**Background**

A contractor supplies mountain huts, mast sites and avalanche works that have no road. Each crew now waits for a helicopter to lift a few hundred kilograms. The contractor wants its own battery-electric heavy-lift multirotor drone, carried to the valley on a box trailer and flown from a small clearing. It will build 30 a year for its crews.

**Goals**

- Lift a 200 kg load slung from one point underneath, and let it go on command.
- At full throttle, lift at least 1.5 times the take-off weight.
- With any one drive stopped and the full load on, still lift at least 1.3 times the take-off weight.
- Hover for 10 minutes with the full load, with a fifth of the charge left.
- Let one person change the batteries without tools, lifting no more than 12 kg at a time.
- Let a damaged outrigger be replaced without taking the rest of the aircraft apart.

**Constraints**

- Ready to fly without load: no more than 260 kg.
- Working span over the rotors: no more than 6 m.
- Packed for the road: no more than 2.2 m in length, width and height, made ready by two people without tools.
- At least 0.5 m between the load point and the ground when parked.
- Land on level ground at three times its own weight, without a load, and take no damage.
- Work in rain.
- The rotors must not start unless everything that was packed away is locked in place. Someone working underneath must be able to hold them stopped, and so must a second person standing clear.
- Cost matters as for any fleet tool: a middle-priced machine, with money spent where a failure would drop the load.

## Design

**What the load asks of the rotors**

I budget 205 kg for the aircraft, but the pieces as designed add up to about 235 kg, so I size on that. With the load it takes off at 435 kg, or 4.27 kN.

The failure case decides the layout. If one drive stops, the opposite one must ease off too. With eight rotors and 7.2 kN installed, that leaves 5.4 kN, only 1.27 times the weight. With sixteen rotors in eight coaxial pairs of 900 N it leaves 6.3 kN, or 1.47 times; the rotor eased off on the opposite arm is the one of the other hand, so yaw stays balanced too. Eight larger single rotors would waste less power, but each would have to give 925 N from one motor and one controller, twice the duty here. I accept the wash loss and give the lower blades a tenth more pitch.

Rotor axes on a 1950 mm radius stand 1492 mm apart, so 1390 mm propellers clear each other by 102 mm. The span is 5.29 m.

**Turning a stiff wide machine**

Large propellers change speed slowly, and yaw from torque alone is weak. Each motor therefore leans 3° about its arm, upper and lower opposite ways. One rotor's 450 N then has a sideways part of 24 N, which at 1.95 m gives 46 N m of yaw besides its own torque.

**Folding eight arms into a trailer**

Folded sideways, an outer arm over 1 m long would hit its neighbour's hinge, which is 708 mm away. Folded down, it would hit the ground, since the arms lie 758 mm up. So the arms fold upward, 110°, and lean inward past centre. With the hinge at 925 mm radius the packed aircraft is about 1.93 m square and 1.89 m high. Blades fold along the arms.

At full throttle the hinge sees 900 N × 1.025 m = 923 N m. A pivot above and a lock pin below, 84 mm apart, turn this into 11 kN each. The 12 mm lock pin is in double shear at 11 kN / 225 mm² = 49 MPa. It is a bought ball lock pin, drawn by hand; the same pin holds the folded arm through a second hole. Two sensors on each hinge, wired in series, must agree before the rotors may start: one sees the pin home, the other a steel target under the tongue. The first alone would not do, since the pin also goes home in the fork while the arm is still raised. To slip in beside the tongue, the pin needs the arm 17 mm away at the lock hole; the target is then some 20 mm from a sensor that sees 3 mm. As placed, the first sees too soon: a pin 2.2 mm short of home still covers it fully, but the balls spring out behind the cheek only in the last 1.3 mm. It must sit further out along the pin, and switch only there; how far out has to be tried with the bought sensor. A set screw carries the open arm, so the lock holes can be lined up.

**Tubes, and the truss round them**

The arms are 60 mm 7075 tube, with a 1.5 mm wall outside the hinge and 3 mm inside. At the mouth of the hinge socket the outer tube carries 900 N × 0.922 m = 830 N m, or 211 MPa, against a yield near 500. Carbon tube would be lighter. Aluminium can be sawn, drilled and riveted in any metal shop, and with these walls the mass limit allows it.

Each arm root sits in a milled block between two 4 mm plates, held by six M6 bolts. Collars at 645 mm radius are joined by a ring of ties and strutted down to the landing gear, which steadies arms and gear together. The strut ends are bonded, and cure only once the whole truss is bolted up, so its tolerances disappear in the glue.

**Landing gear that also works in flight**

The struts bring arm lift into the gear frame, at an estimated 210 MPa at full throttle. A landing at three times 235 kg puts 1.73 kN on each leg, 118 mm outside the cross tube's support: 204 N m, or 271 MPa in a 30 × 1.2 mm tube even if the knee braces did nothing. Welded 6061 would not hold that beside its welds, so the frame is S355 steel. The skids are bent 6061 tube, held by cast clamp tees. A landing on the skid tips alone is not covered.

**Motors and blades**

Hover takes about 20 N m at 1750 rpm and full throttle up to 35 N m at 2300 rpm; the motor is rated 24 N m and peaks at 37. At 45 rpm per volt it gives 0.212 N m per amp, so 37 N m draws 175 A from a 200 A controller. Full speed needs 2300 / 45 = 51 V, and nearly empty packs give 54 V. The 3 V left must cover all losses at some 165 A, so the drop in packs, leads, controller and motor has to be worked out, and full thrust on nearly empty packs is to be tested.

The drive is direct, with two sealed 6003 bearings either side of a shoulder, so thrust is held both ways. The controllers sit beside the arms in the rotor wash.

The aircraft needs 32 blades, 960 a year. Laid-up carbon would be stiffer. I mould glass-filled nylon half shells and bond them into closed boxes, which repeat well and can be matched in pairs. Warm and wet they should flutter near 3000 rpm, 1.3 times top speed; that is an estimate to be tested.

**Energy in liftable pieces**

Eight packs of 66.6 V and 31 Ah hold 16.5 kWh. Each weighs a little over 10 kg; four packs would weigh about twice that each and break the 12 kg limit. A pack drops into a tray, is centred before its connector meets, and is held by one thumb screw.

**The hook**

The release is bought, with a self-locking worm drive rated 50 N m. Drawing it from under 200 kg should take 29 N m on a dry ring and 42 N m on a sling that sticks. It hangs on a folded channel between opposite arm roots: 2 kN × 0.5 m / 4 = 250 N m, about 40 MPa.

**Leads and stopping**

Packs feed two copper rings in the hub through 400 A fuses. Every controller has its own 200 A fuse and lead pair, so a short costs one rotor. Leads run inside the arms, with slack in waves either side of a sleeve through the hinge. Two separate run channels pass through a stop button under the hub and a remote stop receiver. Either channel keeps the rotors on, so one broken contact does not drop the aircraft. One that sticks closed would keep its channel live through a press. On the ground the flight controller, which reads both channels, therefore gives no throttle while either is open, and refuses the next start after a press that opened only one. There is no main contactor; a pack's own board opens only on a short circuit.

**Making thirty a year**

Plates, trays and brackets are laser-cut, and bent where needed. Tubes are sawn, and drilled in jigs where they take bolts, rivets or leads. Hinges, mounts and collars are milled, with inside corners that suit ordinary cutters. Motor parts are turned. The 720 tee shells a year are investment-cast, two alike making a pair. The canopy is vacuum-formed at 30 a year. Pack cases are moulded at only 240 a year, for their ribs and bosses; their tools are the hardest to justify. Small caps and guides are printed.

**Building and mending it**

The lower plate is fitted with bus and posts; finished arms are laid on it and wired; the top plate closes the hub. Trays, electronics and canopy follow, then gear and truss, motors, balanced propellers and packs. To change an arm, take off the canopy and hatch, undo its leads, struts, ties and six root bolts, and slide it out between the side panels. On every second arm the electronics unit above must be unscrewed too, since its screws reach 1 mm into the hub.

**Check against the brief**

- 200 kg load and release: to be tested; the hook's margin on a sticking sling is 50 to 42 N m.
- Thrust: met by calculation at sea level on charged packs, 7.19 kN / 4.27 kN = 1.68; to be tested on nearly empty ones. At 2000 m the air is 18 % thinner, and the same rotor speed gives only 1.38, or 1.21 with one drive stopped: both miss. The buyer has yet to name the highest site. For such a height the blades must be steeper or turn faster, and the packs must hold more charge, since at 260 kg the hover falls to about 9.5 minutes.
- One drive stopped: met by calculation at sea level on charged packs, 1.47; control, and nearly empty packs, to be tested.
- Hover: 248 Ah / 1050 A, less a fifth, gives 11 minutes at sea level; to be tested.
- Battery change: met, a little over 10 kg each.
- Outrigger replacement: met for access, since the arm slides out with the hub still closed. That a spare arm fits is not shown: the old struts were bonded to suit the first one, and their eyes leave a screw only 0.2 mm. Either the jigs must place collar and root holes that closely, or the arm's three or four ties and struts must be bonded anew.
- Mass: to be checked once the arm tubes are stiffened; about 235 kg before that, 30 kg over my own budget. Some 15 kg of leads, 11 of them in the arms, come on top, and the sums above leave them out. At the full 260 kg the two thrust ratios fall to 1.59 and 1.39, and the hover, whose current grows with weight to the power 1.5, to 10.4 minutes; the landing then puts 300 MPa in the cross tube.
- Span: met, 5.29 m.
- Packed size: met, 1.93 × 1.93 × 1.89 m, without tools. Whether two people manage it, one raising each outer arm while the other pins it, has to be tried.
- Clearance under the hook: met, 564 mm.
- Landing: to be tested; 271 MPa against 355 in the cross tube.
- Rain: to be tested. The canopy has a gasket and the motors drain.
- Locking: met for the arms' tongues, since each hinge must show its own in place. Missed for the lock pins, whose sensors also pass a pin just short of home, with its balls still held in by the cheek; until they are moved, each pin must be tugged by hand. Missed too for the folded blades, which only friction holds and no sensor watches, so they must be checked by eye. Each blade needs a latch that holds it open, and how the start check can see all 32 on their turning hubs has to be worked out.
- Stopping: met by button and remote receiver while every contact is sound. With one stuck closed, only the flight controller's rule holds the rotors; to be tested.
- Cost: not costed; pieces, moulds and labour must be priced before release.

The weak spot I watch most is vibration. The arm's twisting mode is estimated near 28 Hz, and hover is 29 Hz. Balanced propellers alone are too little against a resonance that could crack an arm in flight. The tubes on both sides of the hinge must be made stiffer in twist, enough to lift this mode well above the 38 Hz of full throttle. The outer tube alone will not do: the inner one's free 0.41 m gives a fifth of the twist, so even a 6 mm wall outside the hinge would reach only about 42 Hz. With 6 mm on both sides it would be about 46 Hz, but that adds 24 kg, and with the leads aboard the limit leaves about 10. It would also meet another shake: without a load the aircraft hovers near 1300 rpm, where the propellers shake the arm twice a turn, at 43 Hz. Wider tubes gain stiffness faster than mass. Their size, the hinge and mounts to fit them, and a frequency clear of both shakes have to be worked out. A ground run must show that the arm stays quiet, also where its two-bladed propellers shake it twice a turn.

Still missing from the model that follows, and all needed before its release:
- the lock pins' sensors further out, where they see only a pin that is home
- the blade latches, and a way to sense them
- the stiffer arm tubes

design.py (build123d, millimetres) builds the pieces and their assembly, and ends with product, the parts list, where each made piece names the folder of its shop programs. Its other words: bodies: what moves as one, the first standing still; joins: how the copies of a body hold; joints: a tree, each at 0 in the pose drawn; stops: copies that meet at the end of a range; cables: drawn only; order: each copy with the way it comes from, and how far; show: about six seconds of the product at work; carries: the load of its use; yearly: how many are made in a year; spec: the ratings, loads, sizes and flows of such a product; drives: what moves each axis; tools: tool points with their payload; balances: it walks, flies, swims or balances. Part 1 of 4:

FILE: design.py
"""Heavy-lift cargo drone: eight folding arms, sixteen rotors in coaxial pairs, eight packs, skid gear."""

import math
from functools import cache

from build123d import *


# ---------------------------------------------------------------- layout
ARM_COUNT = 8
ARM_STEP = 360 / ARM_COUNT
ARM_Z = 758  # arm axes above the floor
ROTOR_R = 1950
HINGE_R = 925
COLLAR_R = 645
NOSE_BAY = 5  # bays lie between the arms; this one points forward
BOND = 0.3  # room for the epoxy on the diameter of bonded tubes
CLEAR = {3: 3.4, 4: 4.5, 5: 5.5, 6: 6.6, 8: 9, 10: 10.5}  # clearance holes
CLOSE_M6 = 6.2  # where the screw also locates
CORNER = 4.2  # inside corners, for an 8 mm cutter
PITCH = {3: 0.5, 4: 0.7, 5: 0.8, 6: 1, 8: 1.25, 10: 1.5}

# ---------------------------------------------------------------- hub
HUB_APOTHEM = 421  # sixteen-sided plates
HUB_HALF = 40  # half the gap between the plates
PLATE_T = 4
DECK_Z = HUB_HALF + PLATE_T
BLOCK_RS, BLOCK_BOLT_Y = (250, 325, 400), 38  # six bolts pass an arm's moment from its root block into both plates
BLOCK_W, BLOCK_RING, BLOCK_WEB, BLOCK_POST = 92, 16, 3, 14
BLOCK_L = BLOCK_RS[-1] - BLOCK_RS[0] + BLOCK_RING
DOWEL_D, DOWEL_L, DOWEL_PLAY = 6, 12, 0.1  # clocks the tube while its bond sets, and backs the bond up
POST_X0, POST_X1, POST_W, POST_Y, POST_SCREW_X = 402, 422, 12, 80, 409
POST_TAP = 12
PANEL_T, PANEL_W, PANEL_TAB_W, PANEL_TAB_Y = 1.5, 228, 20, 45  # an arm slides out between two panels
WINDOW = ((255, 42), (345, 82))  # half outline of a lightening window in the top plate
HATCH_APOTHEM, HATCH_OPENING, HATCH_SCREW_R = 172, 164, 180  # lifts off with the avionics, and opens the way to every fuse and terminal
HATCH_TOP = DECK_Z + PLATE_T
HUB_BORE = 90  # room for the hook's backing plate
POWER_PORT, POWER_PORT_D = (315, -32), 40  # pack leads through the lower plate
SIGNAL_PORT_R, SIGNAL_PORT_D = 190, 25  # signal leads through the top plate
STOP_AT, STOP_HOLE = (335, 62), 22.3  # stop button under the nose bay
BEAM_T, BEAM_W, BEAM_H, BEAM_L, BEAM_BEND = 4, 104, 55, 540, 5  # hook beam
HOOK_HOLES, HOOK_LEAD_HOLE = (50, 30), 12
BACKING_D, BACKING_T = 88, 5  # spreads the hook's pull out to the beam's flanges
HOOK_TOP = -DECK_Z - BEAM_T
HOOK_PIVOT = -100  # under the hook's top face
HOOK_THROAT, HOOK_BAND = 32, 14  # the throat is an arc about the pivot, so the load cannot open it; drawing it out from under 200 kg takes 29 N m on a dry ring, and 42 on a sling that sticks
HOOK_GEARS, HOOK_WORM, HOOK_MOTOR = 23, (24, -28), (38, 75)  # width of its gear housing; y and z of the worm; the motor's diameter and length

# power bus
CARRIER_T, CARRIER_R, CARRIER_BORE = 16, 168, 96
RISER_T, BUS_T, BUS_W = 20, 4, 26
MINUS_R, PLUS_R, FUSE_PITCH = 76, 105, 51
ARM_FUSE_Y, ARM_MINUS_Y = 19, 9  # each controller has its own fuse and lugs, either side of its arm's line
FUSE_R = PLUS_R + FUSE_PITCH
INSERT_D, INSERT_L, INSERT_FLANGE, INSERT_HOLE = 10, 10, (14, 2), (10.2, 10.5)  # each terminal is clamped on a brass insert's flange, so that no plastic carries its contact force
CARRIER_TOP = CARRIER_T - HUB_HALF
PLUS_Z = CARRIER_TOP + INSERT_FLANGE[1] + BUS_T
MINUS_Z = PLUS_Z + RISER_T
CARRIER_SCREW_R, CARRIER_SCREWS = 57, (80, 100, 260, 280)  # degrees; inside the minus ring, beside the hook beam
FUSE_T, LUG_T, PACK_LUG, ARM_LUG = 1.5, 2.5, (13, 38), (10, 30)  # a lug's barrel and length
TERMINAL_L = 16.5  # of a terminal screw, under its washer

# avionics
BOARD_APOTHEM, BOARD_BORE, BOARD_T, BOARD_LIFT = 130, 104, 2, 10
BOARD_SCREW_R, BOARD_PORT_R, BOARD_AUX_R = 133, 121, 66
BOARD_PORTS = {"upper": -22.5, "lock": -7.5, "pack": 7.5, "lower": 22.5}  # an arm's plugs, beside its line
BOARD_TOP = HATCH_TOP + BOARD_LIFT + BOARD_T
BOARD_AUX = {"throttle": 0, "converter A": 45, "controller": 90, "radio": 135, "hook": 180, "converter B": 225, "stop A": 270, "stop B": 315}  # plug: degrees
STOP_PORTS, HOOK_PORT = {"button": -5, "receiver": 6.25}, 13  # the two plugs of each stop channel, and the hook's
FC_SIZE, FC_PAD_T = (72, 54, 22), 5
UNIT_R, UNIT_HOLES, UNIT_FOOT = 325, 88, 3  # converters and radio lie over the arms
CONVERTER_ARMS, RADIO_ARM, STOP_RADIO_ARM = (1, 5), 3, 7
RADIO_W, RADIO_H = 60, 32
AERIAL_AT, AERIAL_L, AERIAL_STUD = (320, 55), 130, (10, 18)  # the aerials point down from the lower plate, in sight of the ground
AERIAL_FEEDS = ((2, RADIO_ARM, -1), (3, RADIO_ARM, 1), (6, STOP_RADIO_ARM, -1))  # an aerial's bay; the arm and the side of its radio
GNSS_BAYS, GNSS_R, GNSS_HOLES, GNSS_H = (1, 5), 225, 72, 125

# ---------------------------------------------------------------- canopy (x across, y fore and aft, z from the arm axes)
CANOPY_APOTHEM, CANOPY_DRAFT, CANOPY_SHEET, CANOPY_WALL = 421, 3, 3, 2.35
GASKET_T, GASKET_FREE, GASKET_W = 3.5, 5, 5  # squeezed and free
CANOPY_Z, SKIRT_Z = DECK_Z + GASKET_T, 96
ROOF = ((100, 150, 205), (0, 285, 205), (200, 150, 175))  # corners in one quarter
TIERS = (((214, 138, 180), (300, 132, 156)), ((316, 124, 146), (388, 112, 118)))  # raised panels on each flank
TIER_FLARE, TIER_DROP = 14, 34
CANOPY_EDGE, CANOPY_VALLEY = 4, 8  # radii of the forming tool
BRACKET_T, BRACKET_W, BRACKET_X0, BRACKET_TOP, CANOPY_SCREW_Z = 2, 92, 390, 74, 64
BRACKET_ARMS, CLINCH_HOLE = (1, 3, 5, 7), 6.4

# ---------------------------------------------------------------- packs and trays
PACK_R = 507
PACK_L, PACK_W, CASE_H, CASE_WALL, CASE_CORNER, CASE_DRAFT = 154, 194, 234, 2.5, 6, 0.75  # length and width at the foot
LID_H, LID_WALL, LID_OVER, LID_LIP, LID_EDGE, LID_DRAFT = 14, 3, 1.5, 3, 6, 3
GAUGE_X, GAUGE_SIZE = 58, (20, 48)
LID_TAB, LID_TAB_X, LID_SCREW_DROP = (14, 3, 12), 45, 6  # four tabs inside the case, their screws under the lid's edge
CELL_DECK, CELL_DECK_T, CELL_TRAY_WALL, CELL_TRAY_PLAY, CELL_RIB_X = 29, 4, 2.2, 0.3, 39  # a tray carries the whole stack, with the management board under it
STRAP_AT, STRAP_WINDOW, GAUGE_LEAD_Y = (32, 45), (8, 24), 20  # ways through its deck
CELLS_SIZE, CELL_COUNT, CELL_PAD_SIZE, CELL_PAD_T, SIDE_PAD_ZS = (146, 176, 202), 18, (72, 136, 6), 12, (122, 195)
CELL_MAT_T, CELLS_Z = 3, CELL_DECK + 2  # foam under the cells
HANDLE_REACH, HANDLE_W, HANDLE_LEG, HANDLE_BAR, HANDLE_T = 70, 178, 10, 16, 8  # a bail that lies flush in the lid
HANDLE_PLAY, HANDLE_WALL, HANDLE_NOTCH, HANDLE_PIN = 0.3, 2, (12, 50), (2.5, 24)
PLUG_AT, PLUG_SIZE = (-42, -32), (26, 56)  # off centre, so that a pack goes in one way only
BMS_AT, BMS_SIZE, BMS_HOLES, BMS_Z = (-20, 0), (92, 146), (80, 134), 12
KEEPER_X, KEEPER_BOSS, KEEPER_RIB = 50, 16, 1.5  # a captive thumb screw under the tray holds the pack down by a ribbed boss
KEEPER_INSERT, KEEPER_FLANGE, RETAINER = (8, 11.4), (11, 1.3), (8.8, 16)  # hole and length of the heat-set insert, its flange, and the standoff that keeps the screw
GUIDE_PLAY, GUIDE_LEG, GUIDE_H, GUIDE_RAMP, GUIDE_FLARE = 0.5, 15, 36, 8, 14  # centres a pack before its connector meets, whose lead-in is 2 mm
TRAY_T, TRAY_BEND, TRAY_W, TRAY_X1, TRAY_H, TRAY_TAB = 2, 2, 206, 590, 106, 32
TRAY_ROWS, TRAY_WINDOW_H = (24, 56, 88), 26  # window centres above the tray's underside
TRAY_SIDE_STEP, TRAY_FRONT_STEP, TRAY_BAR = 37, 40, 6
TRAY_PAD_T, SOCKET_HOLES = 3, 76
PACK_Z = -DECK_Z + TRAY_T + TRAY_PAD_T

# ---------------------------------------------------------------- arms
TUBE_D, INNER_WALL, OUTER_WALL = 60, 3, 1.5
TUBE_START = 235
ARM_LEAD, THIN_LEAD, SENSOR_LEAD = 9, 4, 2  # four power leads, two signal leads and the lock sensor's run in each arm
BUNG_T, BUNG_SQUARE, BUNG_THIN_Y, BUNG_SLIT = 4, 14, 19, 0.5
VENT_R, VENT_D, VENT_HOLE = 697, 38, 18
HINGE_L, HINGE_D, SOCKET_DEPTH = 103, 68, 70  # each half
HINGE_BORE, BORE_Z, SLEEVE_D, SLEEVE_ENDS = 38, -7, 27, (-150, 60)  # the leads cross the hinge in a stiff sleeve, which slides in the fork
RIB_W, RIB_FLAT, RIB_L, RIB_FILLET = 44, 30, 54, 9.5
PIN_D, PIN_Z, KNUCKLE_R = 12, 42, 11
FORK_GAP, LOCK_GAP, TONGUE_W, RELIEF_Z = 18.2, 16.4, 16, 28  # the pivot leaves room for the flanges of its bushes
BUSH_D, BUSH_L, BUSH_FLANGE = 14, 7, 20
BORE_BREAK = 1.5  # chamfer where the sleeve slides into the fork
FACE_GAP, LOCK_ROOM, STOP_SET = 0.2, 15, (8, 16)  # the halves do not butt: the open arm rests on a set screw, which is set so that the lock pin slides home
STOW_R, STOW_HOLE, STOW_LOBE, CHEEK_PLAY = 20, 12.2, 9.5, 0.5  # second pair of holes, in line when the arm is folded: the lock pin then holds it for the road
HEEL_R, SLOT_X, SLOT_Z = 32, 18.5, 5  # flat heels end the fold; behind and under the fork's slot
SENSOR_SIZE, SENSOR_X, SENSOR_SCREW_XS, SENSOR_TAP, SENSOR_PORT = (26, 10, 8), 8, (19, 29), 7, (24, 4)  # sees the lock pin's tip, but already 2 mm short of home: to be moved out along the pin
TARGET_X, TARGET_Y, TARGET_SIZE, TARGET_T, TARGET_SCREW, SEEN_Y = 1.5, 10, (22, 20, 11), 1.5, (19, 5), 15  # a second sensor, under the fork, sees this steel angle under the tongue once the arm is open
RIVET_X, RIVET_SEAT, RIVET_D, RIVET_HOLE, RIVET_SPOT = 80, 32.8, 4.8, 4.9, 11  # two rivets back up the bond in each socket
LOCK_GRIP, LOCK_TIP, LOCK_BALL, LOCK_OVER, LOCK_KNOB = 45, 11, 4.6, 14.5, (28, 21)  # ball lock pin: under its shoulder, past that, across its balls
LOCK_PRESS = 1.4  # how far its button lets the balls go in
FOLD = 110  # past centre, so that a folded arm leans on its stop while it is pinned
COLLAR_D, COLLAR_T, EAR_R, EAR_ANGLE, LUG_W, KEEL_TAP = 72, 20, 52, 28, 12, 14
COLLAR_DOWEL, COLLAR_DOWEL_ANGLE = (4, 8), 20  # places and clocks the collar, near the tube's neutral plane
ESC_X0, ESC_X1, ESC_Y0, ESC_T, ESC_H = 1658, 1820, 55, 43, 76
SADDLE_R, SADDLE_T, SADDLE_D, SADDLE_H, SADDLE_PORT, SADDLE_PAD = 1718, 34, 67, 96, 28, 6
ESC_PLUG, ESC_PLUG_L, ESC_SOCKET, ESC_SHROUD = (23, 14), 26, 14, 5  # keyed power and signal plug; the leads' slack lets a controller be drawn off and unplugged
BRIDGE_W, BRIDGE_WEB, BRIDGE_SCREW_Z, BRIDGE_GAP = 22, 5, 43, 0.3
LAMP_SIZE = (20, 14, 56)
MOUNT_L, MOUNT_W, MOUNT_D, MOUNT_Z, MOUNT_WALL, MOUNT_TOP = 70, 66, 78, 88, 4.5, 13
CANT = 3  # each motor leans about its arm, the upper one way and the lower the other
PINCH_Y, PINCH_X, PINCH_LUG, PINCH_SPOT, PINCH_TAP, SLIT = 40.5, 20, (46.5, 24), 14, 13, 2
LOCATOR_Y = 38
CAP_D, CAP_H = 66, 7

# ---------------------------------------------------------------- motors (z from the mount's face)
MOTOR_D, MOTOR_HOLES, PILOT_D, PILOT_H = 140, 48, 42, 2
PILOT_SEAT = (PILOT_D + 0.05, PILOT_H + 0.5)
BASE_FOOT_D, BASE_CONE, BASE_RIM, BASE_FLOOR = 100, 9, 16, 8
TROUGH_RS, TROUGH_Z = (47, 63), 9
STATOR_D, STATOR_BORE, STATOR_Z, STATOR_H, SLOTS = 126, 88, 18.5, 25, 36
TOWER_D, TOWER_Z, POCKET_R, BASE_RIB = 43, 50, 41, 4
DRAIN_D, DRAIN_HOLES = 5, (17, 74)  # one in each pocket of the base lets rain out beside the mount's face
BEARING = (17, 35, 10)  # 6003-2RS C3, sealed and greased for life
BEARING_ZS = (6, 40)
SPACER_D, SPACER_BORE, SPACER_COLLAR = 22, 17.2, (30.4, 3)  # between the inner rings; its collar centres it in the base until the shaft is in
LEAD_Y, LEAD_SLOT = 55, (28, 10)
RING_D, RING_BORE, RING_Z, MAGNET_BORE, MAGNETS = 138, 133, 18, 127.4, 42
BELL_Z, BELL_RIM, BELL_CONE, BELL_TOP, BELL_BOSS_D, BELL_CEILING = 47, 53, 59, 64, 54, 54
VENTS, VENT_RS, VENT_SPOKE = 8, (27.5, 51), 6
SHAFT_SEAT, SHAFT_HEAD, SHAFT_HEAD_H, SHAFT_END, PRESS = 22, 30, 3, 2.5, 0.04
SHAFT_FLANGE_T = 3  # the hub screws clamp the shaft's flange between yoke and bell cap
SHAFT_FILLET = 0.3  # at both shoulders, as large as the corner of a 6003 allows

# ---------------------------------------------------------------- propellers
PROP_D, PROP_POSE = 1390, 92  # degrees from the arm
BLADE_PIVOT, BLADE_BOLT, BLADE_FOLD = 50, 10, 91
BOLT_SHANK, BOLT_SHANK_L, BOLT_L, BOLT_HEAD = 11, 26.5, 40, (16, 6.4)  # fitted bolt DIN 610 M10 x 40: only its ground shank lies in blade and yoke
BOLT_HOLE, BLADE_EYE = BOLT_SHANK + 0.03, 15  # reamed; a bronze bush lines the blade's eye
ROOT_W, ROOT_T, ROOT_L, WASHER_T, WASHER_D = 40, 14, 36, 1, 36
YOKE_W, YOKE_T, YOKE_BOSS, CLAMP_PLATE_T, HUB_HOLES, YOKE_BORE = 46, 7, 59, 4, 30, 22
YOKE_FILLET, YOKE_SEAT, YOKE_LEAD = 1.5, SHAFT_HEAD_H + 0.5, 0.5  # at the foot of the boss; depth and chamfer of the pilot's seat
YOKE_Z, YOKE_H = BELL_TOP + SHAFT_FLANGE_T, YOKE_T + ROOT_T + 2 * WASHER_T
BLADE_Z = YOKE_Z + YOKE_T + WASHER_T + ROOT_T / 2
# A blade is two half shells, back and face, bonded into a closed box: warm and wet it flutters at 3000 rpm, 1.3 times its top speed. At 2300 rpm a coaxial pair lifts 940 N on 32 and 35 N m.
BLADE_ROWS = ((72, 36, 12.5, 0, 4), (92, 44, 17, 3, 9), (120, 58, 16, 11, 8), (155, 76, 14, 17, 8), (200, 84, 12.5, 20, 7.5), (260, 80, 11.5, 18.5, 7), (330, 73, 10.5, 16, 6.5),
              (410, 65, 9, 13.5, 5), (490, 57, 7.6, 11.5, 3.6), (570, 49, 6.2, 10, 2.2), (630, 42, 4.8, 9, 0), (670, 35, 3.8, 8.5, 0), (PROP_D / 2, 22, 3, 8, 0))
BLADE_CAMBER, BLADE_EDGE = 0.055, 1.6  # the camber's nose-down moment balances the lift's, to 1.5 degrees of twist at the tip, or 4 when warm and wet
BLADE_PITCH = {1: 1, -1: 1.1}  # by hand: the lower blade is steeper, since it works in the upper rotor's wash
BLADE_HOLLOW, BLADE_GLUE = (0.08, 0.82), 0.1  # along the chord, between the bonded lands; the glue line
GATE_X, GATE_W, GATE_H = 0.6 - ROOT_W / 2, 8, 2.8  # the stub of the gate, on a flat behind the root
HOLLOW_SINK, ROOT_SKIN, ROOT_RIM = 0.6, 4.4, 3.5  # a hollow's edges lie beyond the parting, which gives them draft; the root's coring
BLADE_BOX, BLADE_MARGIN = (160, 90), 30  # a box round a blade, in which its halves are parted

# ---------------------------------------------------------------- landing gear (x across, y fore and aft, z from the arm axes)
SKID_D, SKID_WALL, FRAME_D, STRUT_D, STRUT_WALL = 35, 2, 30, 25, 1.5
LEG_WALL, RAIL_WALL, FRAME_WALL = 2, 1.5, 1.2  # the welded frame is steel, since the struts bring the arms' lift into it
SKID_X, SKID_Z, SKID_HALF, SKID_TIP, SKID_RISE, SKID_BEND = 510, -735, 780, 155, 55, 70
PORTAL_Y, PORTAL_X, PORTAL_Z = 392, 454, -415
KNEE_D, KNEE_X, KNEE_Z, RAIL_Z = 28, 206, -605, -510
TEE_WALL, TEE_HALF, TEE_BRANCH, TEE_GAP, TEE_BOLT_X, TEE_EAR, TEE_EAR_T = 5.5, 40, 46, 1, 29, (26, 30), 9
EYE_D, EYE_T, EYE_FLAT, EYE_SHOULDER, EYE_SPIGOT, EYE_BORE = 20, 8, 16, 34, 30, 15
EYE_GAP = 1.5  # a tube ends so far short of each eye's shoulder: the eyes slide and turn in wet epoxy until the whole truss is bolted up
EYE_TUBE = EYE_SHOULDER + EYE_GAP
WING_R, WING_L, WING_T, WING_BOSS = 30, 38, 20, 34  # eye from the middle of a node head or brace ring
FOOT_DROP, FOOT_W, FOOT_HOLES, FOOT_TAP = 19, 38, 25, 11
FOOT_RS = (380, 355, 380, 287, 380, 355, 380, 287)  # struts under the hub, bay by bay
NODE_BAYS, END_BAYS, SIDE_BAYS = (0, 2, 4, 6), (1, 5), (3, 7)
BUFFER_YS, BUFFER_T = (-92, 0, 92), 8

UP = (Align.CENTER, Align.CENTER, Align.MIN)
DOWN = (Align.CENTER, Align.CENTER, Align.MAX)
ALONG_X, ALONG_Y = (0, 90, 0), (90, 0, 0)
SIDES = (1, -1)
CUT = Mode.SUBTRACT


def sin(degrees):
    return math.sin(math.radians(degrees))


def cos(degrees):
    return math.cos(math.radians(degrees))


def tan(degrees):
    return sin(degrees) / cos(degrees)


def polar(radius, degrees):
    return radius * cos(degrees), radius * sin(degrees)


def spot(place, *point):
    """A point of a frame, in the frame's parent."""
    return (place * Pos(*point)).position


def way(place, *direction):
    """A direction of a frame, in the frame's parent."""
    return (spot(place, *direction) - place.position).normalized()


def facing(origin, z, x=None):
    """The frame at origin whose z axis points along z."""
    return Plane(origin=origin, x_dir=x, z_dir=z).location


def corners(x, y):
    return [(a * x / 2, b * y / 2) for a in SIDES for b in SIDES]


def blended(sketch, radius):
    """The sketch with every inside corner rounded, as a cutter leaves it."""
    outline = sketch.faces()[0].outer_wire()
    return Face(outline.offset_2d(radius).offset_2d(-radius))


def in_plan(turns, points):
    """Points of an arm or bay, in the plan of the hub."""
    return [tuple(spot(turn, x, y, 0))[:2] for turn in turns for x, y in points]


HUB = Pos(0, 0, ARM_Z)
ARM_TURNS = [Rot(0, 0, k * ARM_STEP) for k in range(ARM_COUNT)]
BAY_TURNS = [Rot(0, 0, (k + 0.5) * ARM_STEP) for k in range(ARM_COUNT)]
GEAR = HUB * BAY_TURNS[SIDE_BAYS[1]]

# ---------------------------------------------------------------- the truss, worked out in the frame of a bay
TO_BAY = Rot(0, 0, -ARM_STEP / 2)  # from the arm on the bay's -y side
TIE_EYE = spot(TO_BAY, COLLAR_R, EAR_R, 0)
EAR_EYE = spot(TO_BAY, COLLAR_R, EAR_R * sin(EAR_ANGLE), -EAR_R * cos(EAR_ANGLE))
EAR_FACE = way(TO_BAY, 0, cos(EAR_ANGLE), sin(EAR_ANGLE))  # the eye lies flat on the collar's keel
FOOT_Z = -DECK_Z - FOOT_DROP
LEG_LEAN = math.degrees(math.atan2(SKID_X - PORTAL_X, PORTAL_Z - SKID_Z))
LEG_L = (PORTAL_Z - SKID_Z) / cos(LEG_LEAN)


def leg_x(z):
    return PORTAL_X + (PORTAL_Z - z) * tan(LEG_LEAN)


def wing_seat(foot, axis):
    """Where a head on this axis must sit for its wing's eye to lie in the plane of the collar's keel, and the way of that wing."""
    wing = EAR_EYE - foot
    wing = (wing - axis * wing.dot(axis)).normalized()
    return foot - axis * ((foot + wing * WING_R).dot(EAR_FACE) / axis.dot(EAR_FACE)), wing


NODE_FOOT = Vector(PORTAL_Y * math.sqrt(2), 0, PORTAL_Z)
NODE, NODE_WING = wing_seat(NODE_FOOT, Vector(0, 0, 1))
NODE_ANGLE = math.degrees(math.atan2(-NODE_WING.Y, NODE_WING.X))
END_FOOT, END_EYE = Vector(PORTAL_Y, 0, PORTAL_Z), Vector(FOOT_RS[END_BAYS[0]], 0, FOOT_Z)
SIDE_FOOT, SIDE_EYE = Vector(leg_x(RAIL_Z), 0, RAIL_Z), Vector(FOOT_RS[SIDE_BAYS[0]], 0, FOOT_Z)
END_AXIS, SIDE_AXIS = (END_EYE - END_FOOT).normalized(), (SIDE_EYE - SIDE_FOOT).normalized()
RING, RING_WING = wing_seat(END_FOOT, END_AXIS)
RING_ANGLE = math.degrees(math.asin(-RING_WING.Y))
POST_START = FRAME_D / 2 + 1  # a post stands just clear of the tube in its tee


def mirrored(point, side):
    return Vector(point.X, side * point.Y, point.Z)


def strut(a, a_face, b, b_face, side=1):
    """A strut from eye a to eye b; each face is the way from its lug to its screw's head."""
    return tuple(mirrored(v, side) for v in (a, a_face, b, b_face))


ACROSS = Vector(0, -1, 0)
TIE = strut(TIE_EYE, Vector(0, 0, 1), mirrored(TIE_EYE, -1), Vector(0, 0, 1))
NODE_STRUTS = [strut(EAR_EYE, EAR_FACE, NODE + NODE_WING * WING_R, Vector(0, 0, 1).cross(NODE_WING), s) for s in SIDES]
HUB_STRUT = strut(Vector(FOOT_RS[NODE_BAYS[0]], 0, FOOT_Z), ACROSS, NODE - Vector(WING_R, 0, 0), ACROSS)
BRACES = [strut(EAR_EYE, EAR_FACE, RING + RING_WING * WING_R, END_AXIS.cross(RING_WING), s) for s in SIDES]


def strut_length(ends):
    return round((ends[2] - ends[0]).length - 2 * EYE_TUBE, 1)


STRUT_LENGTHS = {"tie": strut_length(TIE), "node strut": strut_length(NODE_STRUTS[0]), "hub strut": strut_length(HUB_STRUT), "brace": strut_length(BRACES[0]),
                 "end post": round((END_EYE - END_FOOT).length - EYE_TUBE - POST_START, 1), "side post": round((SIDE_EYE - SIDE_FOOT).length - EYE_TUBE - POST_START, 1)}


# ================================================================ hub
def hub_outline(apothem):
    return RegularPolygon(apothem, 2 * ARM_COUNT, major_radius=False, rotation=ARM_STEP / 4, mode=Mode.PRIVATE)


def hub_plate_sketch():
    """What both plates share: outline, root bolts, post screws and the side panels' slots."""
    with BuildSketch() as plan:
        add(hub_outline(HUB_APOTHEM))
        with Locations(*in_plan(ARM_TURNS, [(r, s * BLOCK_BOLT_Y) for r in BLOCK_RS for s in SIDES])):
            Circle(CLEAR[6] / 2, mode=CUT)
        with Locations(*in_plan(BAY_TURNS, [(POST_SCREW_X, s * POST_Y) for s in SIDES])):
            Circle(CLEAR[5] / 2, mode=CUT)
        with Locations(*BAY_TURNS), Locations(*[(POST_X0 - PANEL_T - 0.3, s * PANEL_TAB_Y) for s in SIDES]):
            Rectangle(PLATE_T, PANEL_TAB_W + 0.6, align=(Align.MIN, Align.CENTER), mode=CUT)  # the panel lies between this edge and the posts
    return plan.sketch


FOOT_SCREWS = [p for turn, r in zip(BAY_TURNS, FOOT_RS) for p in in_plan([turn], [(r + s * FOOT_HOLES / 2, (EYE_T + LUG_W) / 2) for s in SIDES])]
CARRIER_HOLES = [polar(CARRIER_SCREW_R, a) for a in CARRIER_SCREWS]
BOARD_HOLES = in_plan(BAY_TURNS, [(BOARD_SCREW_R, 0)])
HATCH_SCREWS = in_plan(BAY_TURNS, [(HATCH_SCREW_R, 0)])
UNIT_SCREWS = in_plan([ARM_TURNS[k] for k in (*CONVERTER_ARMS, RADIO_ARM, STOP_RADIO_ARM)], [(UNIT_R + s * UNIT_HOLES / 2, 0) for s in SIDES])
UNIT_SCREWS += in_plan([BAY_TURNS[k] for k in GNSS_BAYS], [(GNSS_R, s * GNSS_HOLES / 2) for s in SIDES])


def make_lower_plate():
    with BuildPart() as plate:
        with BuildSketch():
            add(hub_plate_sketch())
            Circle(HUB_BORE / 2, mode=CUT)
            with Locations(*in_plan(BAY_TURNS, [POWER_PORT])):
                Circle(POWER_PORT_D / 2, mode=CUT)
            with Locations(*in_plan([BAY_TURNS[NOSE_BAY]], [STOP_AT])):
                Circle(STOP_HOLE / 2, mode=CUT)
            with Locations(*in_plan([BAY_TURNS[k] for k, _, _ in AERIAL_FEEDS], [AERIAL_AT])):
                Circle(CLEAR[AERIAL_STUD[0]] / 2, mode=CUT)
            with Locations(*FOOT_SCREWS):
                Circle(CLEAR[5] / 2, mode=CUT)
            with Locations(*CARRIER_HOLES):
                Circle(CLEAR[6] / 2, mode=CUT)
        extrude(amount=PLATE_T)
    return plate.part


def octagon(apothem, corner):
    """Its flats face the arms."""
    with BuildSketch() as plan:
        RegularPolygon(apothem, ARM_COUNT, major_radius=False, rotation=ARM_STEP / 2)
        fillet(plan.vertices(), corner)
    return plan.sketch


def make_top_plate():
    with BuildSketch() as window:
        Polygon(*[(x, -y) for x, y in WINDOW], *WINDOW[::-1], align=None)
        fillet(window.vertices(), 18)
    with BuildPart() as plate:
        with BuildSketch():
            add(hub_plate_sketch())
            with Locations(*BAY_TURNS):
                add(window.sketch, mode=CUT)
            with PolarLocations(SIGNAL_PORT_R, ARM_COUNT):
                Circle(SIGNAL_PORT_D / 2, mode=CUT)
            add(octagon(HATCH_OPENING, 60), mode=CUT)
            with Locations(*UNIT_SCREWS, *HATCH_SCREWS):
                Circle(4 / 2, mode=CUT)  # M4
        extrude(amount=PLATE_T)
    return plate.part


def make_hatch():
    with BuildPart() as hatch:
        with BuildSketch():
            add(octagon(HATCH_APOTHEM, 6))
            with Locations(*HATCH_SCREWS):
                Circle(CLEAR[4] / 2, mode=CUT)
            with Locations(*BOARD_HOLES):
                Circle(3 / 2, mode=CUT)  # M3
        extrude(amount=PLATE_T)
    return hatch.part


BLOCK_BOLTS = [(r - BLOCK_RS[1], s * BLOCK_BOLT_Y) for r in BLOCK_RS for s in SIDES]
DOWEL_X = BLOCK_RS[0] - BLOCK_RS[1]


def block_window():
    """Leaves a ring at each end, two webs, and a post round each middle bolt."""
    with BuildSketch() as window:
        Rectangle(BLOCK_L - 2 * BLOCK_RING, BLOCK_W - 2 * BLOCK_WEB)
        with GridLocations(0, BLOCK_W, 1, 2):
            RectangleRounded(BLOCK_RING, 2 * BLOCK_POST, 3, mode=CUT)
        fillet([v for v in window.vertices() if abs(v.Y) > BLOCK_BOLT_Y], 6.5)
    return window.sketch


def make_root_block():
    """Bonded round the tube, which runs along x, and bolted between the plates; origin between its middle bolts."""
    with BuildPart() as block:
        with BuildSketch():
            RectangleRounded(BLOCK_L, BLOCK_W, 2)
            add(block_window(), mode=CUT)
            with Locations(*BLOCK_BOLTS):
                Circle(CLEAR[6] / 2, mode=CUT)
        extrude(amount=HUB_HALF, both=True)
        Cylinder((TUBE_D + BOND) / 2, BLOCK_L, rotation=ALONG_X, mode=CUT)
        with Locations(*[facing((s * BLOCK_L / 2, 0, 0), (s, 0, 0)) for s in SIDES]):
            Cone((TUBE_D + BOND) / 2, (TUBE_D + BOND) / 2 + 0.5, 0.5, align=DOWN, mode=CUT)
        with Locations((DOWEL_X, 0, 0)):
            Cylinder(DOWEL_D / 2, HUB_HALF, align=UP, mode=CUT)
    return block.part


TRAY_SCREW_ZS = [row - DECK_Z for row in TRAY_ROWS[:2]]


def make_spacer_post():
    """Origin on the axis of its end screws; the tray bolts to its +x face."""
    with BuildPart() as post:
        with Locations(((POST_X0 + POST_X1) / 2 - POST_SCREW_X, 0, 0)):
            Box(POST_X1 - POST_X0, POST_W, 2 * HUB_HALF)
        for s in SIDES:
            tapped_hole(post, (0, 0, s * HUB_HALF), (0, 0, s), 5, POST_TAP)
        with Locations(*[(0, 0, z) for z in TRAY_SCREW_ZS]):
            Cylinder(5 / 2, 2 * (POST_X1 - POST_X0), rotation=ALONG_X, mode=CUT)  # M5
    return post.part


def tapped_hole(part, at, out, d, depth):
    """Cuts a blind tapped hole into the part being built: the thread at its major diameter, then three pitches of core hole and the drill's point."""
    core = (d - PITCH[d]) / 2
    floor = depth + 3 * PITCH[d]
    with BuildPart() as hole:
        with BuildSketch(Plane.XZ):
            Polygon((0, 0), (0, -floor - core * tan(31)), (core, -floor), (core, -depth), (d / 2, -depth), (d / 2, 0), align=None)
        revolve(axis=Axis.Z)
    part.part -= facing(at, out) * hole.part


def make_side_panel():
    with BuildPart() as panel:
        with BuildSketch():
            RectangleRounded(PANEL_W, 2 * HUB_HALF - 0.2, 2)
            with GridLocations(2 * PANEL_TAB_Y, 0, 2, 1):
                Rectangle(PANEL_TAB_W, 2 * DECK_Z - 0.6)
        extrude(amount=PANEL_T)
    return panel.part


def make_hook_beam():
    """A channel; its web's top face is z = 0."""
    with BuildPart() as beam:
        with BuildSketch(Plane.YZ) as section:
            Rectangle(BEAM_W, BEAM_H, align=(Align.CENTER, Align.MAX))
            fillet(section.vertices().group_by(Axis.Y)[-1], BEAM_BEND + BEAM_T)
            with Locations((0, -BEAM_T - BEAM_H / 2)):
                RectangleRounded(BEAM_W - 2 * BEAM_T, BEAM_H, BEAM_BEND, mode=CUT)
            with Locations((0, -BEAM_H)):
                Rectangle(BEAM_W - 2 * BEAM_T, 2 * BEAM_BEND, mode=CUT)
        extrude(amount=BEAM_L / 2, both=True)
        with Locations(*corners(2 * BLOCK_RS[0], 2 * BLOCK_BOLT_Y)):
            Hole(CLEAR[6] / 2, BEAM_T)
        with Locations(*corners(*HOOK_HOLES)):
            Hole(CLEAR[8] / 2, BEAM_T)
        Hole(HOOK_LEAD_HOLE / 2, BEAM_T)
    return beam.part


def make_hook_backing():
    with BuildPart() as plate:
        with BuildSketch():
            Circle(BACKING_D / 2)
            Circle(HOOK_LEAD_HOLE / 2, mode=CUT)
            with Locations(*corners(*HOOK_HOLES)):
                Circle(CLEAR[8] / 2, mode=CUT)
        extrude(amount=BACKING_T)
    return plate.part


def on_ring(turns, radius, *offsets):
    """Terminals on a ring, each pointing along its arm or bay, so far beside that line."""
    return [turn * Pos(math.sqrt(radius**2 - y**2), y) for turn in turns for y in offsets]


PACK_PLUS, PACK_MINUS = on_ring(BAY_TURNS, PLUS_R, 0), on_ring(BAY_TURNS, MINUS_R, 0)
ARM_PLUS, ARM_MINUS = on_ring(ARM_TURNS, PLUS_R, ARM_FUSE_Y, -ARM_FUSE_Y), on_ring(ARM_TURNS, MINUS_R, ARM_MINUS_Y, -ARM_MINUS_Y)
CONVERTER_PLUS = on_ring([ARM_TURNS[k] for k in CONVERTER_ARMS], PLUS_R, 0)
PLUS_HOLES = in_plan(PACK_PLUS + ARM_PLUS + CONVERTER_PLUS, [(0, 0)])
FUSE_HOLES = in_plan(PACK_PLUS + ARM_PLUS, [(FUSE_PITCH, 0)])
MINUS_HOLES = in_plan(PACK_MINUS + ARM_MINUS, [(0, 0)])


def insulator(radius, thickness, inserts, screw_hole):
    """The inserts' holes are blind, which keeps them off the frame."""
    r, depth = INSERT_HOLE[0] / 2, INSERT_HOLE[1]
    with BuildPart() as plate:
        add(flat_ring(2 * radius, CARRIER_BORE, thickness))
        with Locations(*[(*p, thickness) for p in inserts]):
            add(turned((0, 0), (r, 0), (r, -depth), (0, -depth - r * tan(31))), mode=CUT)
        with Locations(*CARRIER_HOLES):
            Hole(screw_hole / 2)
    return plate.part


def make_bus_carrier():
    return insulator(CARRIER_R, CARRIER_T, PLUS_HOLES + FUSE_HOLES, CLEAR[6])


def make_bus_riser():
    """Lifts the minus ring, so that its leads pass well above the plus ring."""
    return insulator(MINUS_R + BUS_W / 2, RISER_T, MINUS_HOLES, 6)  # M6


def bus_ring(radius, holes):
    with BuildPart() as ring:
        with BuildSketch():
            Circle(radius + BUS_W / 2)
            Circle(radius - BUS_W / 2, mode=CUT)
            with Locations(*holes):
                Circle(CLEAR[6] / 2, mode=CUT)
        extrude(amount=BUS_T)
    return ring.part


def make_plus_ring():
    return bus_ring(PLUS_R, PLUS_HOLES)


def make_minus_ring():
    return bus_ring(MINUS_R, MINUS_HOLES)


def flat_ring(outside, bore, thickness):
    with BuildPart() as ring:
        Cylinder(outside / 2, thickness, align=UP)
        Hole(bore / 2)
    return ring.part


def make_fuse_pad():
    return flat_ring(20, CLEAR[6], BUS_T)


def make_hub_board():
    with BuildPart() as board:
        with BuildSketch():
            RegularPolygon(BOARD_APOTHEM, ARM_COUNT, major_radius=False, rotation=ARM_STEP / 2)
            Circle(BOARD_BORE / 2, mode=CUT)
            with Locations(*BOARD_HOLES):
                Circle(3.2 / 2, mode=CUT)
        extrude(amount=BOARD_T)
    return board.part


def make_controller_pad():
    with BuildPart() as pad:
        with BuildSketch():
            RectangleRounded(FC_SIZE[0] - 4, FC_SIZE[1] - 4, 5)
        extrude(amount=FC_PAD_T)
    return pad.part


# ================================================================ canopy
def faceted(points, wall):
    """The convex body round these corners, its edges rounded: the canopy's inside for a wall of 0, its outside for the whole wall."""
    hull = ConvexPolyhedron(points, align=None, mode=Mode.PRIVATE)
    with BuildPart() as body:
        add(hull)
        for facet in hull.faces():
            if facet.normal_at().Z > -0.5:
                split(bisect_by=Plane(facet).offset(-CANOPY_WALL - CANOPY_EDGE), keep=Keep.BOTTOM)
        offset(amount=wall + CANOPY_EDGE, kind=Kind.ARC)
    return body.part


def canopy_body(wall, floor):
    """The canopy's room with this wall on it, from floor up: a sixteen-sided skirt, a six-sided roof, and two raised panels on each flank."""
    skirt = [(*polar((CANOPY_APOTHEM - (z - CANOPY_Z) * tan(CANOPY_DRAFT)) / cos(ARM_STEP / 4), (k + 0.5) * ARM_STEP / 2), z) for z in (0, SKIRT_Z) for k in range(2 * ARM_COUNT)]
    with BuildPart() as body:
        add(faceted(skirt + [(a * x, b * y, z) for x, y, z in ROOF for a in SIDES for b in SIDES], wall))
        for side in SIDES:
            for tier in TIERS[::-1]:
                top = [(side * x, b * y, z) for x, y, z in tier for b in SIDES]
                foot = [(side * (x + out * TIER_FLARE), b * (y + TIER_FLARE / 2), z - TIER_DROP) for (x, y, z), out in zip(tier, (-4, 0.5)) for b in SIDES]
                add(faceted(top + foot, wall))
                fillet(body.edges(Select.NEW), CANOPY_VALLEY - wall)
        split(bisect_by=Plane.XY.offset(floor))
    return body.part


def make_canopy():
    with BuildPart() as canopy:
        add(canopy_body(CANOPY_WALL, CANOPY_Z))
        add(canopy_body(0, CANOPY_Z - 1), mode=CUT)
        with Locations(*[facing(at, out) for at, out in canopy_screws(GEAR.inverse() * HUB)]):
            Cylinder(CLEAR[5] / 2, 4 * CANOPY_WALL, mode=CUT)
    return canopy.part


SKIRT_OUT = Vector(cos(CANOPY_DRAFT), 0, sin(CANOPY_DRAFT))
SKIRT_SCREW = Vector(CANOPY_APOTHEM - (CANOPY_SCREW_Z - CANOPY_Z) * tan(CANOPY_DRAFT), 0, CANOPY_SCREW_Z)


def canopy_screws(place):
    return [(spot(place * ARM_TURNS[k], *SKIRT_SCREW), way(place * ARM_TURNS[k], *SKIRT_OUT)) for k in BRACKET_ARMS]


def make_canopy_gasket():
    with BuildPart() as gasket:
        with BuildSketch():
            add(hub_outline(HUB_APOTHEM))
            add(hub_outline(HUB_APOTHEM - GASKET_W), mode=CUT)
        extrude(amount=GASKET_FREE)
    return gasket.part


BRACKET_X1 = SKIRT_SCREW.X + (CANOPY_SCREW_Z - DECK_Z) * tan(CANOPY_DRAFT) - CANOPY_WALL / cos(CANOPY_DRAFT)  # heel of the bend
BRACKET_LEG = (BRACKET_TOP - DECK_Z) / cos(CANOPY_DRAFT)
BRACKET_BEND = 8  # arches over the gasket


def make_canopy_bracket():
    """In the frame of its arm: a foot under two root bolts, and a leg with a clinch nut that lies against the skirt."""
    heel = Vector(BRACKET_X1, DECK_Z)
    tip = heel + Vector(-sin(CANOPY_DRAFT), cos(CANOPY_DRAFT)) * BRACKET_LEG
    with BuildPart() as bracket:
        with BuildSketch(Plane.XZ) as section:
            Polygon((BRACKET_X0, DECK_Z), heel, tip, tip - Vector(cos(CANOPY_DRAFT), sin(CANOPY_DRAFT)) * BRACKET_T,
                    heel + Vector(-BRACKET_T / tan(45 - CANOPY_DRAFT / 2), BRACKET_T), (BRACKET_X0, DECK_Z + BRACKET_T), align=None)
            fillet(section.vertices().sort_by_distance(heel)[1], BRACKET_BEND)
            fillet(section.vertices().sort_by_distance(heel)[0], BRACKET_BEND + BRACKET_T)
        extrude(amount=BRACKET_W / 2, both=True)
        with Locations(*[(BLOCK_RS[-1], s * BLOCK_BOLT_Y, DECK_Z) for s in SIDES]):
            Hole(CLEAR[6] / 2, BRACKET_T + 1)
        with Locations(facing(SKIRT_SCREW, SKIRT_OUT)):
            Cylinder(CLINCH_HOLE / 2, 6 * BRACKET_T, mode=CUT)
    return bracket.part


# ================================================================ packs and trays
TRAY_L = TRAY_X1 - POST_X1
TRAY_X = (TRAY_X1 + POST_X1) / 2 - PACK_R  # middle of the tray from the middle of the pack
TRAY_EDGE = TRAY_T + TRAY_BEND
TRAY_RELIEF = TRAY_EDGE + 1  # walls end this far short of a corner
SOCKET_SCREWS = [(PLUG_AT[0], PLUG_AT[1] + s * SOCKET_HOLES / 2) for s in SIDES]


def make_tray():
    """A lattice basket, open toward the hub; origin under the middle of the pack."""
    x0, x1, half = TRAY_X - TRAY_L / 2, TRAY_X + TRAY_L / 2, TRAY_W / 2
    with BuildPart() as tray:
        with BuildSketch(Plane.YZ.offset(x0 + TRAY_EDGE)):  # floor and side walls
            with Locations((0, TRAY_H)):
                RectangleRounded(TRAY_W, 2 * TRAY_H, TRAY_EDGE)
                RectangleRounded(TRAY_W - 2 * TRAY_T, 2 * (TRAY_H - TRAY_T), TRAY_BEND, mode=CUT)
            Rectangle(TRAY_W, 2 * TRAY_H, mode=Mode.INTERSECT)
        extrude(amount=TRAY_L - 2 * TRAY_EDGE)
        with BuildSketch(Plane.XZ):  # front wall
            with Locations((x1 - TRAY_H, TRAY_H)):
                RectangleRounded(2 * TRAY_H, 2 * TRAY_H, TRAY_EDGE)
                RectangleRounded(2 * (TRAY_H - TRAY_T), 2 * (TRAY_H - TRAY_T), TRAY_BEND, mode=CUT)
            with Locations((x1, 0)):
                Rectangle(2 * TRAY_EDGE, 2 * TRAY_H, mode=Mode.INTERSECT)
        extrude(amount=half - TRAY_RELIEF, both=True)
        with BuildSketch(Plane.XY.offset(TRAY_RELIEF)):  # tabs that bolt to the posts
            with Locations((TRAY_X, 0)):
                RectangleRounded(TRAY_L, TRAY_W, TRAY_EDGE)
                RectangleRounded(TRAY_L - 2 * TRAY_T, TRAY_W - 2 * TRAY_T, TRAY_BEND, mode=CUT)
            with Locations((x0, 0)):
                Rectangle(2 * TRAY_EDGE, TRAY_W, mode=Mode.INTERSECT)
                Rectangle(2 * TRAY_EDGE, TRAY_W - 2 * TRAY_TAB, mode=CUT)
        extrude(amount=TRAY_H - TRAY_RELIEF)
        extrude(Plane.XZ * side_windows(), amount=half, both=True, mode=CUT)
        extrude(Plane.YZ.offset(x1) * front_windows(), amount=-TRAY_T, mode=CUT)
        with Locations(*[(x0, s * POST_Y, z) for s in SIDES for z in TRAY_ROWS[:2]]):
            Cylinder(CLEAR[5] / 2, 2 * TRAY_T, rotation=ALONG_X, mode=CUT)
        extrude(floor_holes(CLEAR[4]), amount=TRAY_T, mode=CUT)
    return tray.part


def lattice(middle, step, count, bar):
    with BuildSketch() as windows:
        with Locations(*[(middle, z) for z in TRAY_ROWS]), GridLocations(step, 0, count, 1):
            RectangleRounded(step - bar, TRAY_WINDOW_H, 2)
    return windows.sketch


def side_windows():
    return lattice(TRAY_X, TRAY_SIDE_STEP, 4, TRAY_BAR)


def front_windows():
    return lattice(0, TRAY_FRONT_STEP, 5, TRAY_BAR + 4)


def floor_holes(screw_hole):
    with BuildSketch() as holes:
        with Locations(PLUG_AT):
            RectangleRounded(*PLUG_SIZE, 3)
        with Locations(*SOCKET_SCREWS):
            Circle(screw_hole / 2)
        with Locations((KEEPER_X, 0)):
            Circle(RETAINER[0] / 2)
    return holes.sketch


def make_tray_pad():
    with BuildPart() as pad:
        with BuildSketch():
            RectangleRounded(PACK_L - 2, PACK_W - 2, CASE_CORNER)
            add(floor_holes(10), mode=CUT)
        extrude(amount=TRAY_PAD_T)
    return pad.part


GUIDES = [Pos(x * PACK_L / 2, y * PACK_W / 2, 0) * Rot(0, 0, 90 * n) for n, (x, y) in enumerate(((1, 1), (-1, 1), (-1, -1), (1, -1)))]


def make_pack_guide():
    """Bonded into each corner of a tray, where its ramps steer the pack's foot; origin at the corner of that foot."""
    back = (TRAY_W - PACK_W - BOND) / 2 - TRAY_T
    with BuildPart() as guide:
        with BuildSketch() as plan, Locations((back, back)):
            Rectangle(GUIDE_LEG, GUIDE_LEG, align=Align.MAX)
            fillet(plan.vertices().sort_by_distance((back, back))[0], TRAY_BEND)
        extrude(amount=GUIDE_H)
        for z, flare in ((0, CASE_DRAFT), (GUIDE_H - GUIDE_RAMP, GUIDE_FLARE)):
            grown = GUIDE_PLAY + z * tan(CASE_DRAFT)
            with BuildSketch(Plane.XY.offset(z)), Locations((grown, grown)):
                RectangleRounded(PACK_L, PACK_W, CASE_CORNER + grown, align=Align.MAX)
            extrude(amount=GUIDE_H - z, taper=-flare, mode=CUT)
    return guide.part


def case_body(inset=0):
    with BuildPart() as body:
        with BuildSketch(Plane.XY.offset(inset)):
            RectangleRounded(PACK_L - 2 * inset, PACK_W - 2 * inset, CASE_CORNER - inset)
        extrude(amount=CASE_H - inset, taper=-CASE_DRAFT)
    return body.part


BMS_SCREWS = [(BMS_AT[0] + x, BMS_AT[1] + y) for x, y in corners(*BMS_HOLES)]
LID_Z = CASE_H - LID_LIP
LID_SCREW_Z = LID_Z - LID_SCREW_DROP
LID_SCREWS = [facing((x, s * (PACK_W / 2 + LID_SCREW_Z * tan(CASE_DRAFT)), LID_SCREW_Z), (0, s * cos(CASE_DRAFT), -sin(CASE_DRAFT))) for x in (LID_TAB_X, -LID_TAB_X) for s in SIDES]
LID_INSERTS = [screw * Pos(0, 0, -CASE_WALL - 0.1) for screw in LID_SCREWS]
SIDE_PADS = [facing((0, s * (PACK_W / 2 - CASE_WALL + (z - CASE_WALL) * tan(CASE_DRAFT)), z), (0, -s * cos(CASE_DRAFT), sin(CASE_DRAFT)), (1, 0, 0)) * Rot(0, 0, 90) for s in SIDES for z in SIDE_PAD_ZS]
HANDLE_Z = LID_H - HANDLE_T / 2 - HANDLE_PLAY  # in the lid
HANDLE_PINS = [facing((0, s * (PACK_W / 2 + 3.4), HANDLE_Z), (0, -s, 0)) for s in SIDES]


def keeper_ribs(width):
    """From the thumb screw's boss to three walls."""
    with BuildSketch(Plane.XY.offset(CASE_WALL)) as ribs:
        with Locations((KEEPER_X, 0)):
            Rectangle(width, PACK_W - CASE_WALL)
            Rectangle((PACK_L - CASE_WALL) / 2 - KEEPER_X, width, align=(Align.MIN, Align.CENTER))
    return ribs.sketch


def moulded_case():
    with BuildPart() as case:
        add(case_body())
        add(case_body(CASE_WALL), mode=CUT)
        extrude(keeper_ribs(KEEPER_RIB), amount=KEEPER_INSERT[1] - CASE_WALL - 0.5, taper=0.6)
        with Locations((KEEPER_X, 0, 0)):
            Cone(KEEPER_BOSS / 2, KEEPER_BOSS / 2 - 0.3, KEEPER_INSERT[1], align=UP)
            Cylinder(KEEPER_INSERT[0] / 2, KEEPER_INSERT[1], align=UP, mode=CUT)  # M6 heat-set insert
        with BuildSketch(), Locations(PLUG_AT):
            RectangleRounded(*PLUG_SIZE, 3)
        extrude(amount=CASE_WALL, mode=CUT)
    return case.part


def make_pack_case():
    with BuildPart() as case:
        add(moulded_case())
        with Locations(*LID_SCREWS):
            Hole(CLEAR[3] / 2, 2 * CASE_WALL)
    return case.part

def make_cell_tray():
    """Cells and board are mounted and wired on it in the open, and the three go into the case as one."""
    inset, ceiling = CASE_WALL + CELL_TRAY_PLAY, CELL_DECK - CELL_DECK_T
    length, width = PACK_L - 2 * inset, PACK_W - 2 * inset
    with BuildPart() as tray:
        with BuildSketch(Plane.XY.offset(CASE_WALL)):
            RectangleRounded(length, width, CASE_CORNER - inset)
        extrude(amount=CELL_DECK - CASE_WALL, taper=-CASE_DRAFT)
        with BuildSketch(Plane.XY.offset(CASE_WALL)):
            RectangleRounded(length - 2 * CELL_TRAY_WALL, width - 2 * CELL_TRAY_WALL, 1.2)
            with Locations((CELL_RIB_X, 0)):
                Rectangle(CELL_TRAY_WALL, width, mode=CUT)
            with Locations((CELL_RIB_X, GAUGE_LEAD_Y)):
                Rectangle(2 * CELL_TRAY_WALL, 10)
        extrude(amount=ceiling - CASE_WALL, taper=CASE_DRAFT, mode=CUT)
        extrude(keeper_ribs(2 * KEEPER_RIB), amount=KEEPER_INSERT[1] - CASE_WALL, taper=CASE_DRAFT, mode=CUT)
        extrude(deck_ways(), amount=CELL_DECK + 1, taper=CASE_DRAFT, mode=CUT)
        with Locations(*[(*p, BMS_Z + 2) for p in BMS_SCREWS]):
            Cone(3, 3.2, ceiling - BMS_Z - 2, align=UP)
            Cylinder(2.3 / 2, ceiling - BMS_Z - 1, align=UP, mode=CUT)  # pilot for a 2.9 tapping screw
    return tray.part


def deck_ways():
    with BuildSketch() as ways:
        with Locations(*[(STRAP_AT[0], s * STRAP_AT[1]) for s in SIDES]):
            RectangleRounded(*STRAP_WINDOW, 2)
        with Locations((PACK_L / 2, GAUGE_LEAD_Y)):
            RectangleRounded(14, 10, 1)
    return ways.sketch


def make_cell_mat():
    """Drawn free; the cells squeeze it by a third."""
    with BuildPart() as mat:
        with BuildSketch():
            RectangleRounded(*CELLS_SIZE[:2], 3)
            add(deck_ways(), mode=CUT)
        extrude(amount=CELL_MAT_T)
    return mat.part


RIM_GROWTH = CASE_H * tan(CASE_DRAFT)


def lid_body(inset=0):
    """z = 0 is the lid's lower edge."""
    grown = RIM_GROWTH + LID_OVER - inset
    with BuildPart() as body:
        with BuildSketch():
            RectangleRounded(PACK_L + 2 * grown, PACK_W + 2 * grown, CASE_CORNER + grown)
        extrude(amount=LID_H - inset, taper=LID_DRAFT)
        fillet(body.edges().group_by(Axis.Z)[-1], LID_EDGE - inset)
    return body.part


def handle_plan(grown=0):
    """Two legs from the pivot toward the hub, and the bar between them."""
    with BuildSketch() as plan:
        RectangleRounded(2 * (HANDLE_REACH + grown), HANDLE_W + 2 * grown, HANDLE_BAR + grown)
        RectangleRounded(2 * (HANDLE_REACH - HANDLE_BAR - grown), HANDLE_W - 2 * (HANDLE_LEG + grown), HANDLE_LEG - grown, mode=CUT)
        with Locations((HANDLE_T / 2 + grown, 0)):
            Rectangle(2 * HANDLE_REACH, 2 * HANDLE_W, align=(Align.MIN, Align.CENTER), mode=CUT)
    return plan.sketch


def handle_groove(wall=0):
    """The handle's bed with a notch for a finger, or the wall round it."""
    floor = LID_H - HANDLE_T - 2 * HANDLE_PLAY - wall
    with BuildPart() as groove:
        with BuildSketch(Plane.XY.offset(floor)):
            add(handle_plan(HANDLE_PLAY + wall))
            with Locations((HANDLE_BAR - HANDLE_REACH, 0)):
                RectangleRounded(2 * (HANDLE_NOTCH[0] + wall), HANDLE_NOTCH[1] + 2 * wall, 5 + wall)
        extrude(amount=LID_H - floor - wall / 2)
        draft(groove.faces().filter_by(Plane.XY, reverse=True), Plane.XY.offset(floor), -CASE_DRAFT)
    return groove.part


def make_pack_handle():
    """Origin on its pivot."""
    with BuildPart() as handle:
        extrude(handle_plan(), amount=HANDLE_T / 2, both=True)
        with BuildSketch(Plane.XZ), Locations((HANDLE_T / 2, 0)):
            SlotOverall(2 * HANDLE_REACH, HANDLE_T, align=(Align.MAX, Align.CENTER))
        extrude(amount=HANDLE_W, both=True, mode=Mode.INTERSECT)
        Cylinder((HANDLE_PIN[0] + HANDLE_PLAY) / 2, HANDLE_W, rotation=ALONG_Y, mode=CUT)
    return handle.part


def moulded_lid():
    grown = RIM_GROWTH + 0.1
    with BuildPart() as lid:
        add(lid_body())
        add(lid_body(LID_WALL), mode=CUT)
        add(handle_groove(HANDLE_WALL))
        add(handle_groove(), mode=CUT)
        with BuildSketch():  # rebate for the case's rim
            RectangleRounded(PACK_L + 2 * grown, PACK_W + 2 * grown, CASE_CORNER + grown)
        extrude(amount=LID_LIP, taper=1, mode=CUT)
        with BuildSketch(), Locations((GAUGE_X, 0)):
            RectangleRounded(*GAUGE_SIZE, 5)
        extrude(amount=LID_H, mode=CUT)
        with BuildSketch(Plane.XY.offset(-LID_TAB[2])):
            with Locations(*corners(2 * LID_TAB_X, PACK_W + 2 * (LID_Z - LID_TAB[2]) * tan(CASE_DRAFT) - 2 * (CASE_WALL + 0.1) - LID_TAB[1])):
                RectangleRounded(*LID_TAB[:2], 1)
        extrude(amount=LID_TAB[2] + LID_H - LID_WALL / 2, taper=-CASE_DRAFT)
    return lid.part


def make_pack_lid():
    with BuildPart() as lid:
        add(moulded_lid())
        with Locations(*[Pos(0, 0, -LID_Z) * insert for insert in LID_INSERTS]):
            Hole(4 / 2, 2 * LID_TAB[1])  # M3 heat-set insert
        with Locations(*HANDLE_PINS):
            Cylinder(HANDLE_PIN[0] / 2, 2 * HANDLE_PIN[1] + 2, mode=CUT)
    return lid.part


def make_cell_pad():
    """Soft foam under the lid and against both end pouches, drawn free; the cells squeeze it by a third, and have room to swell."""
    with BuildPart() as pad:
        with BuildSketch():
            RectangleRounded(*CELL_PAD_SIZE)
        extrude(amount=CELL_PAD_T)
    return pad.part


# ================================================================ arms
CHEEK_R, HEEL_ANGLE = STOW_R + STOW_LOBE, (180 - FOLD) / 2
HEEL = Vector(0, PIN_Z) + polar(HEEL_R, HEEL_ANGLE)
STOW_HOLES = {fork: Vector(0, PIN_Z) + polar(STOW_R, 180 if fork else -FOLD) for fork in (True, False)}
FORK_TAPS = [(x, RIB_W / 2, -PIN_Z) for x in SENSOR_SCREW_XS] + [(SENSOR_SCREW_XS[-1], -RIB_W / 2, -PIN_Z)]  # for the sensor, and for the lock pin's lanyard
HINGE_FLOOR = -PIN_Z - KNUCKLE_R  # underside of both halves
TARGET_SCREWS = [(TARGET_SCREW[0], s * TARGET_SCREW[1]) for s in SIDES]
INNER_END = HINGE_R - HINGE_L + SOCKET_DEPTH
OUTER_START = HINGE_R + HINGE_L - SOCKET_DEPTH
OUTER_END = ROTOR_R + MOUNT_L / 2


def tube_sketch(d, wall, plane=Plane.XY):
    with BuildSketch(plane) as section:
        Circle(d / 2)
        Circle(d / 2 - wall, mode=CUT)
    return section.sketch


def make_inner_tube():
    """In the frame of its arm."""
    with BuildPart() as tube:
        extrude(tube_sketch(TUBE_D, INNER_WALL, Plane.YZ.offset(TUBE_START)), amount=INNER_END - TUBE_START)
        with Locations((BLOCK_RS[0], 0, 0)):
            Cylinder((DOWEL_D + DOWEL_PLAY) / 2, TUBE_D, align=UP, mode=CUT)
        with Locations(facing((COLLAR_R, 0, 0), COLLAR_DOWEL_WAY)):
            Cylinder((COLLAR_DOWEL[0] + DOWEL_PLAY) / 2, TUBE_D, align=UP, mode=CUT)
        with Locations((VENT_R, TUBE_D / 2, 0)):
            Cylinder(VENT_HOLE / 2, TUBE_D / 2, rotation=ALONG_Y, mode=CUT)
        with Locations((HINGE_R - RIVET_X, 0, 0)):
            Cylinder(RIVET_HOLE / 2, 2 * TUBE_D, rotation=ALONG_Y, mode=CUT)
    return tube.part
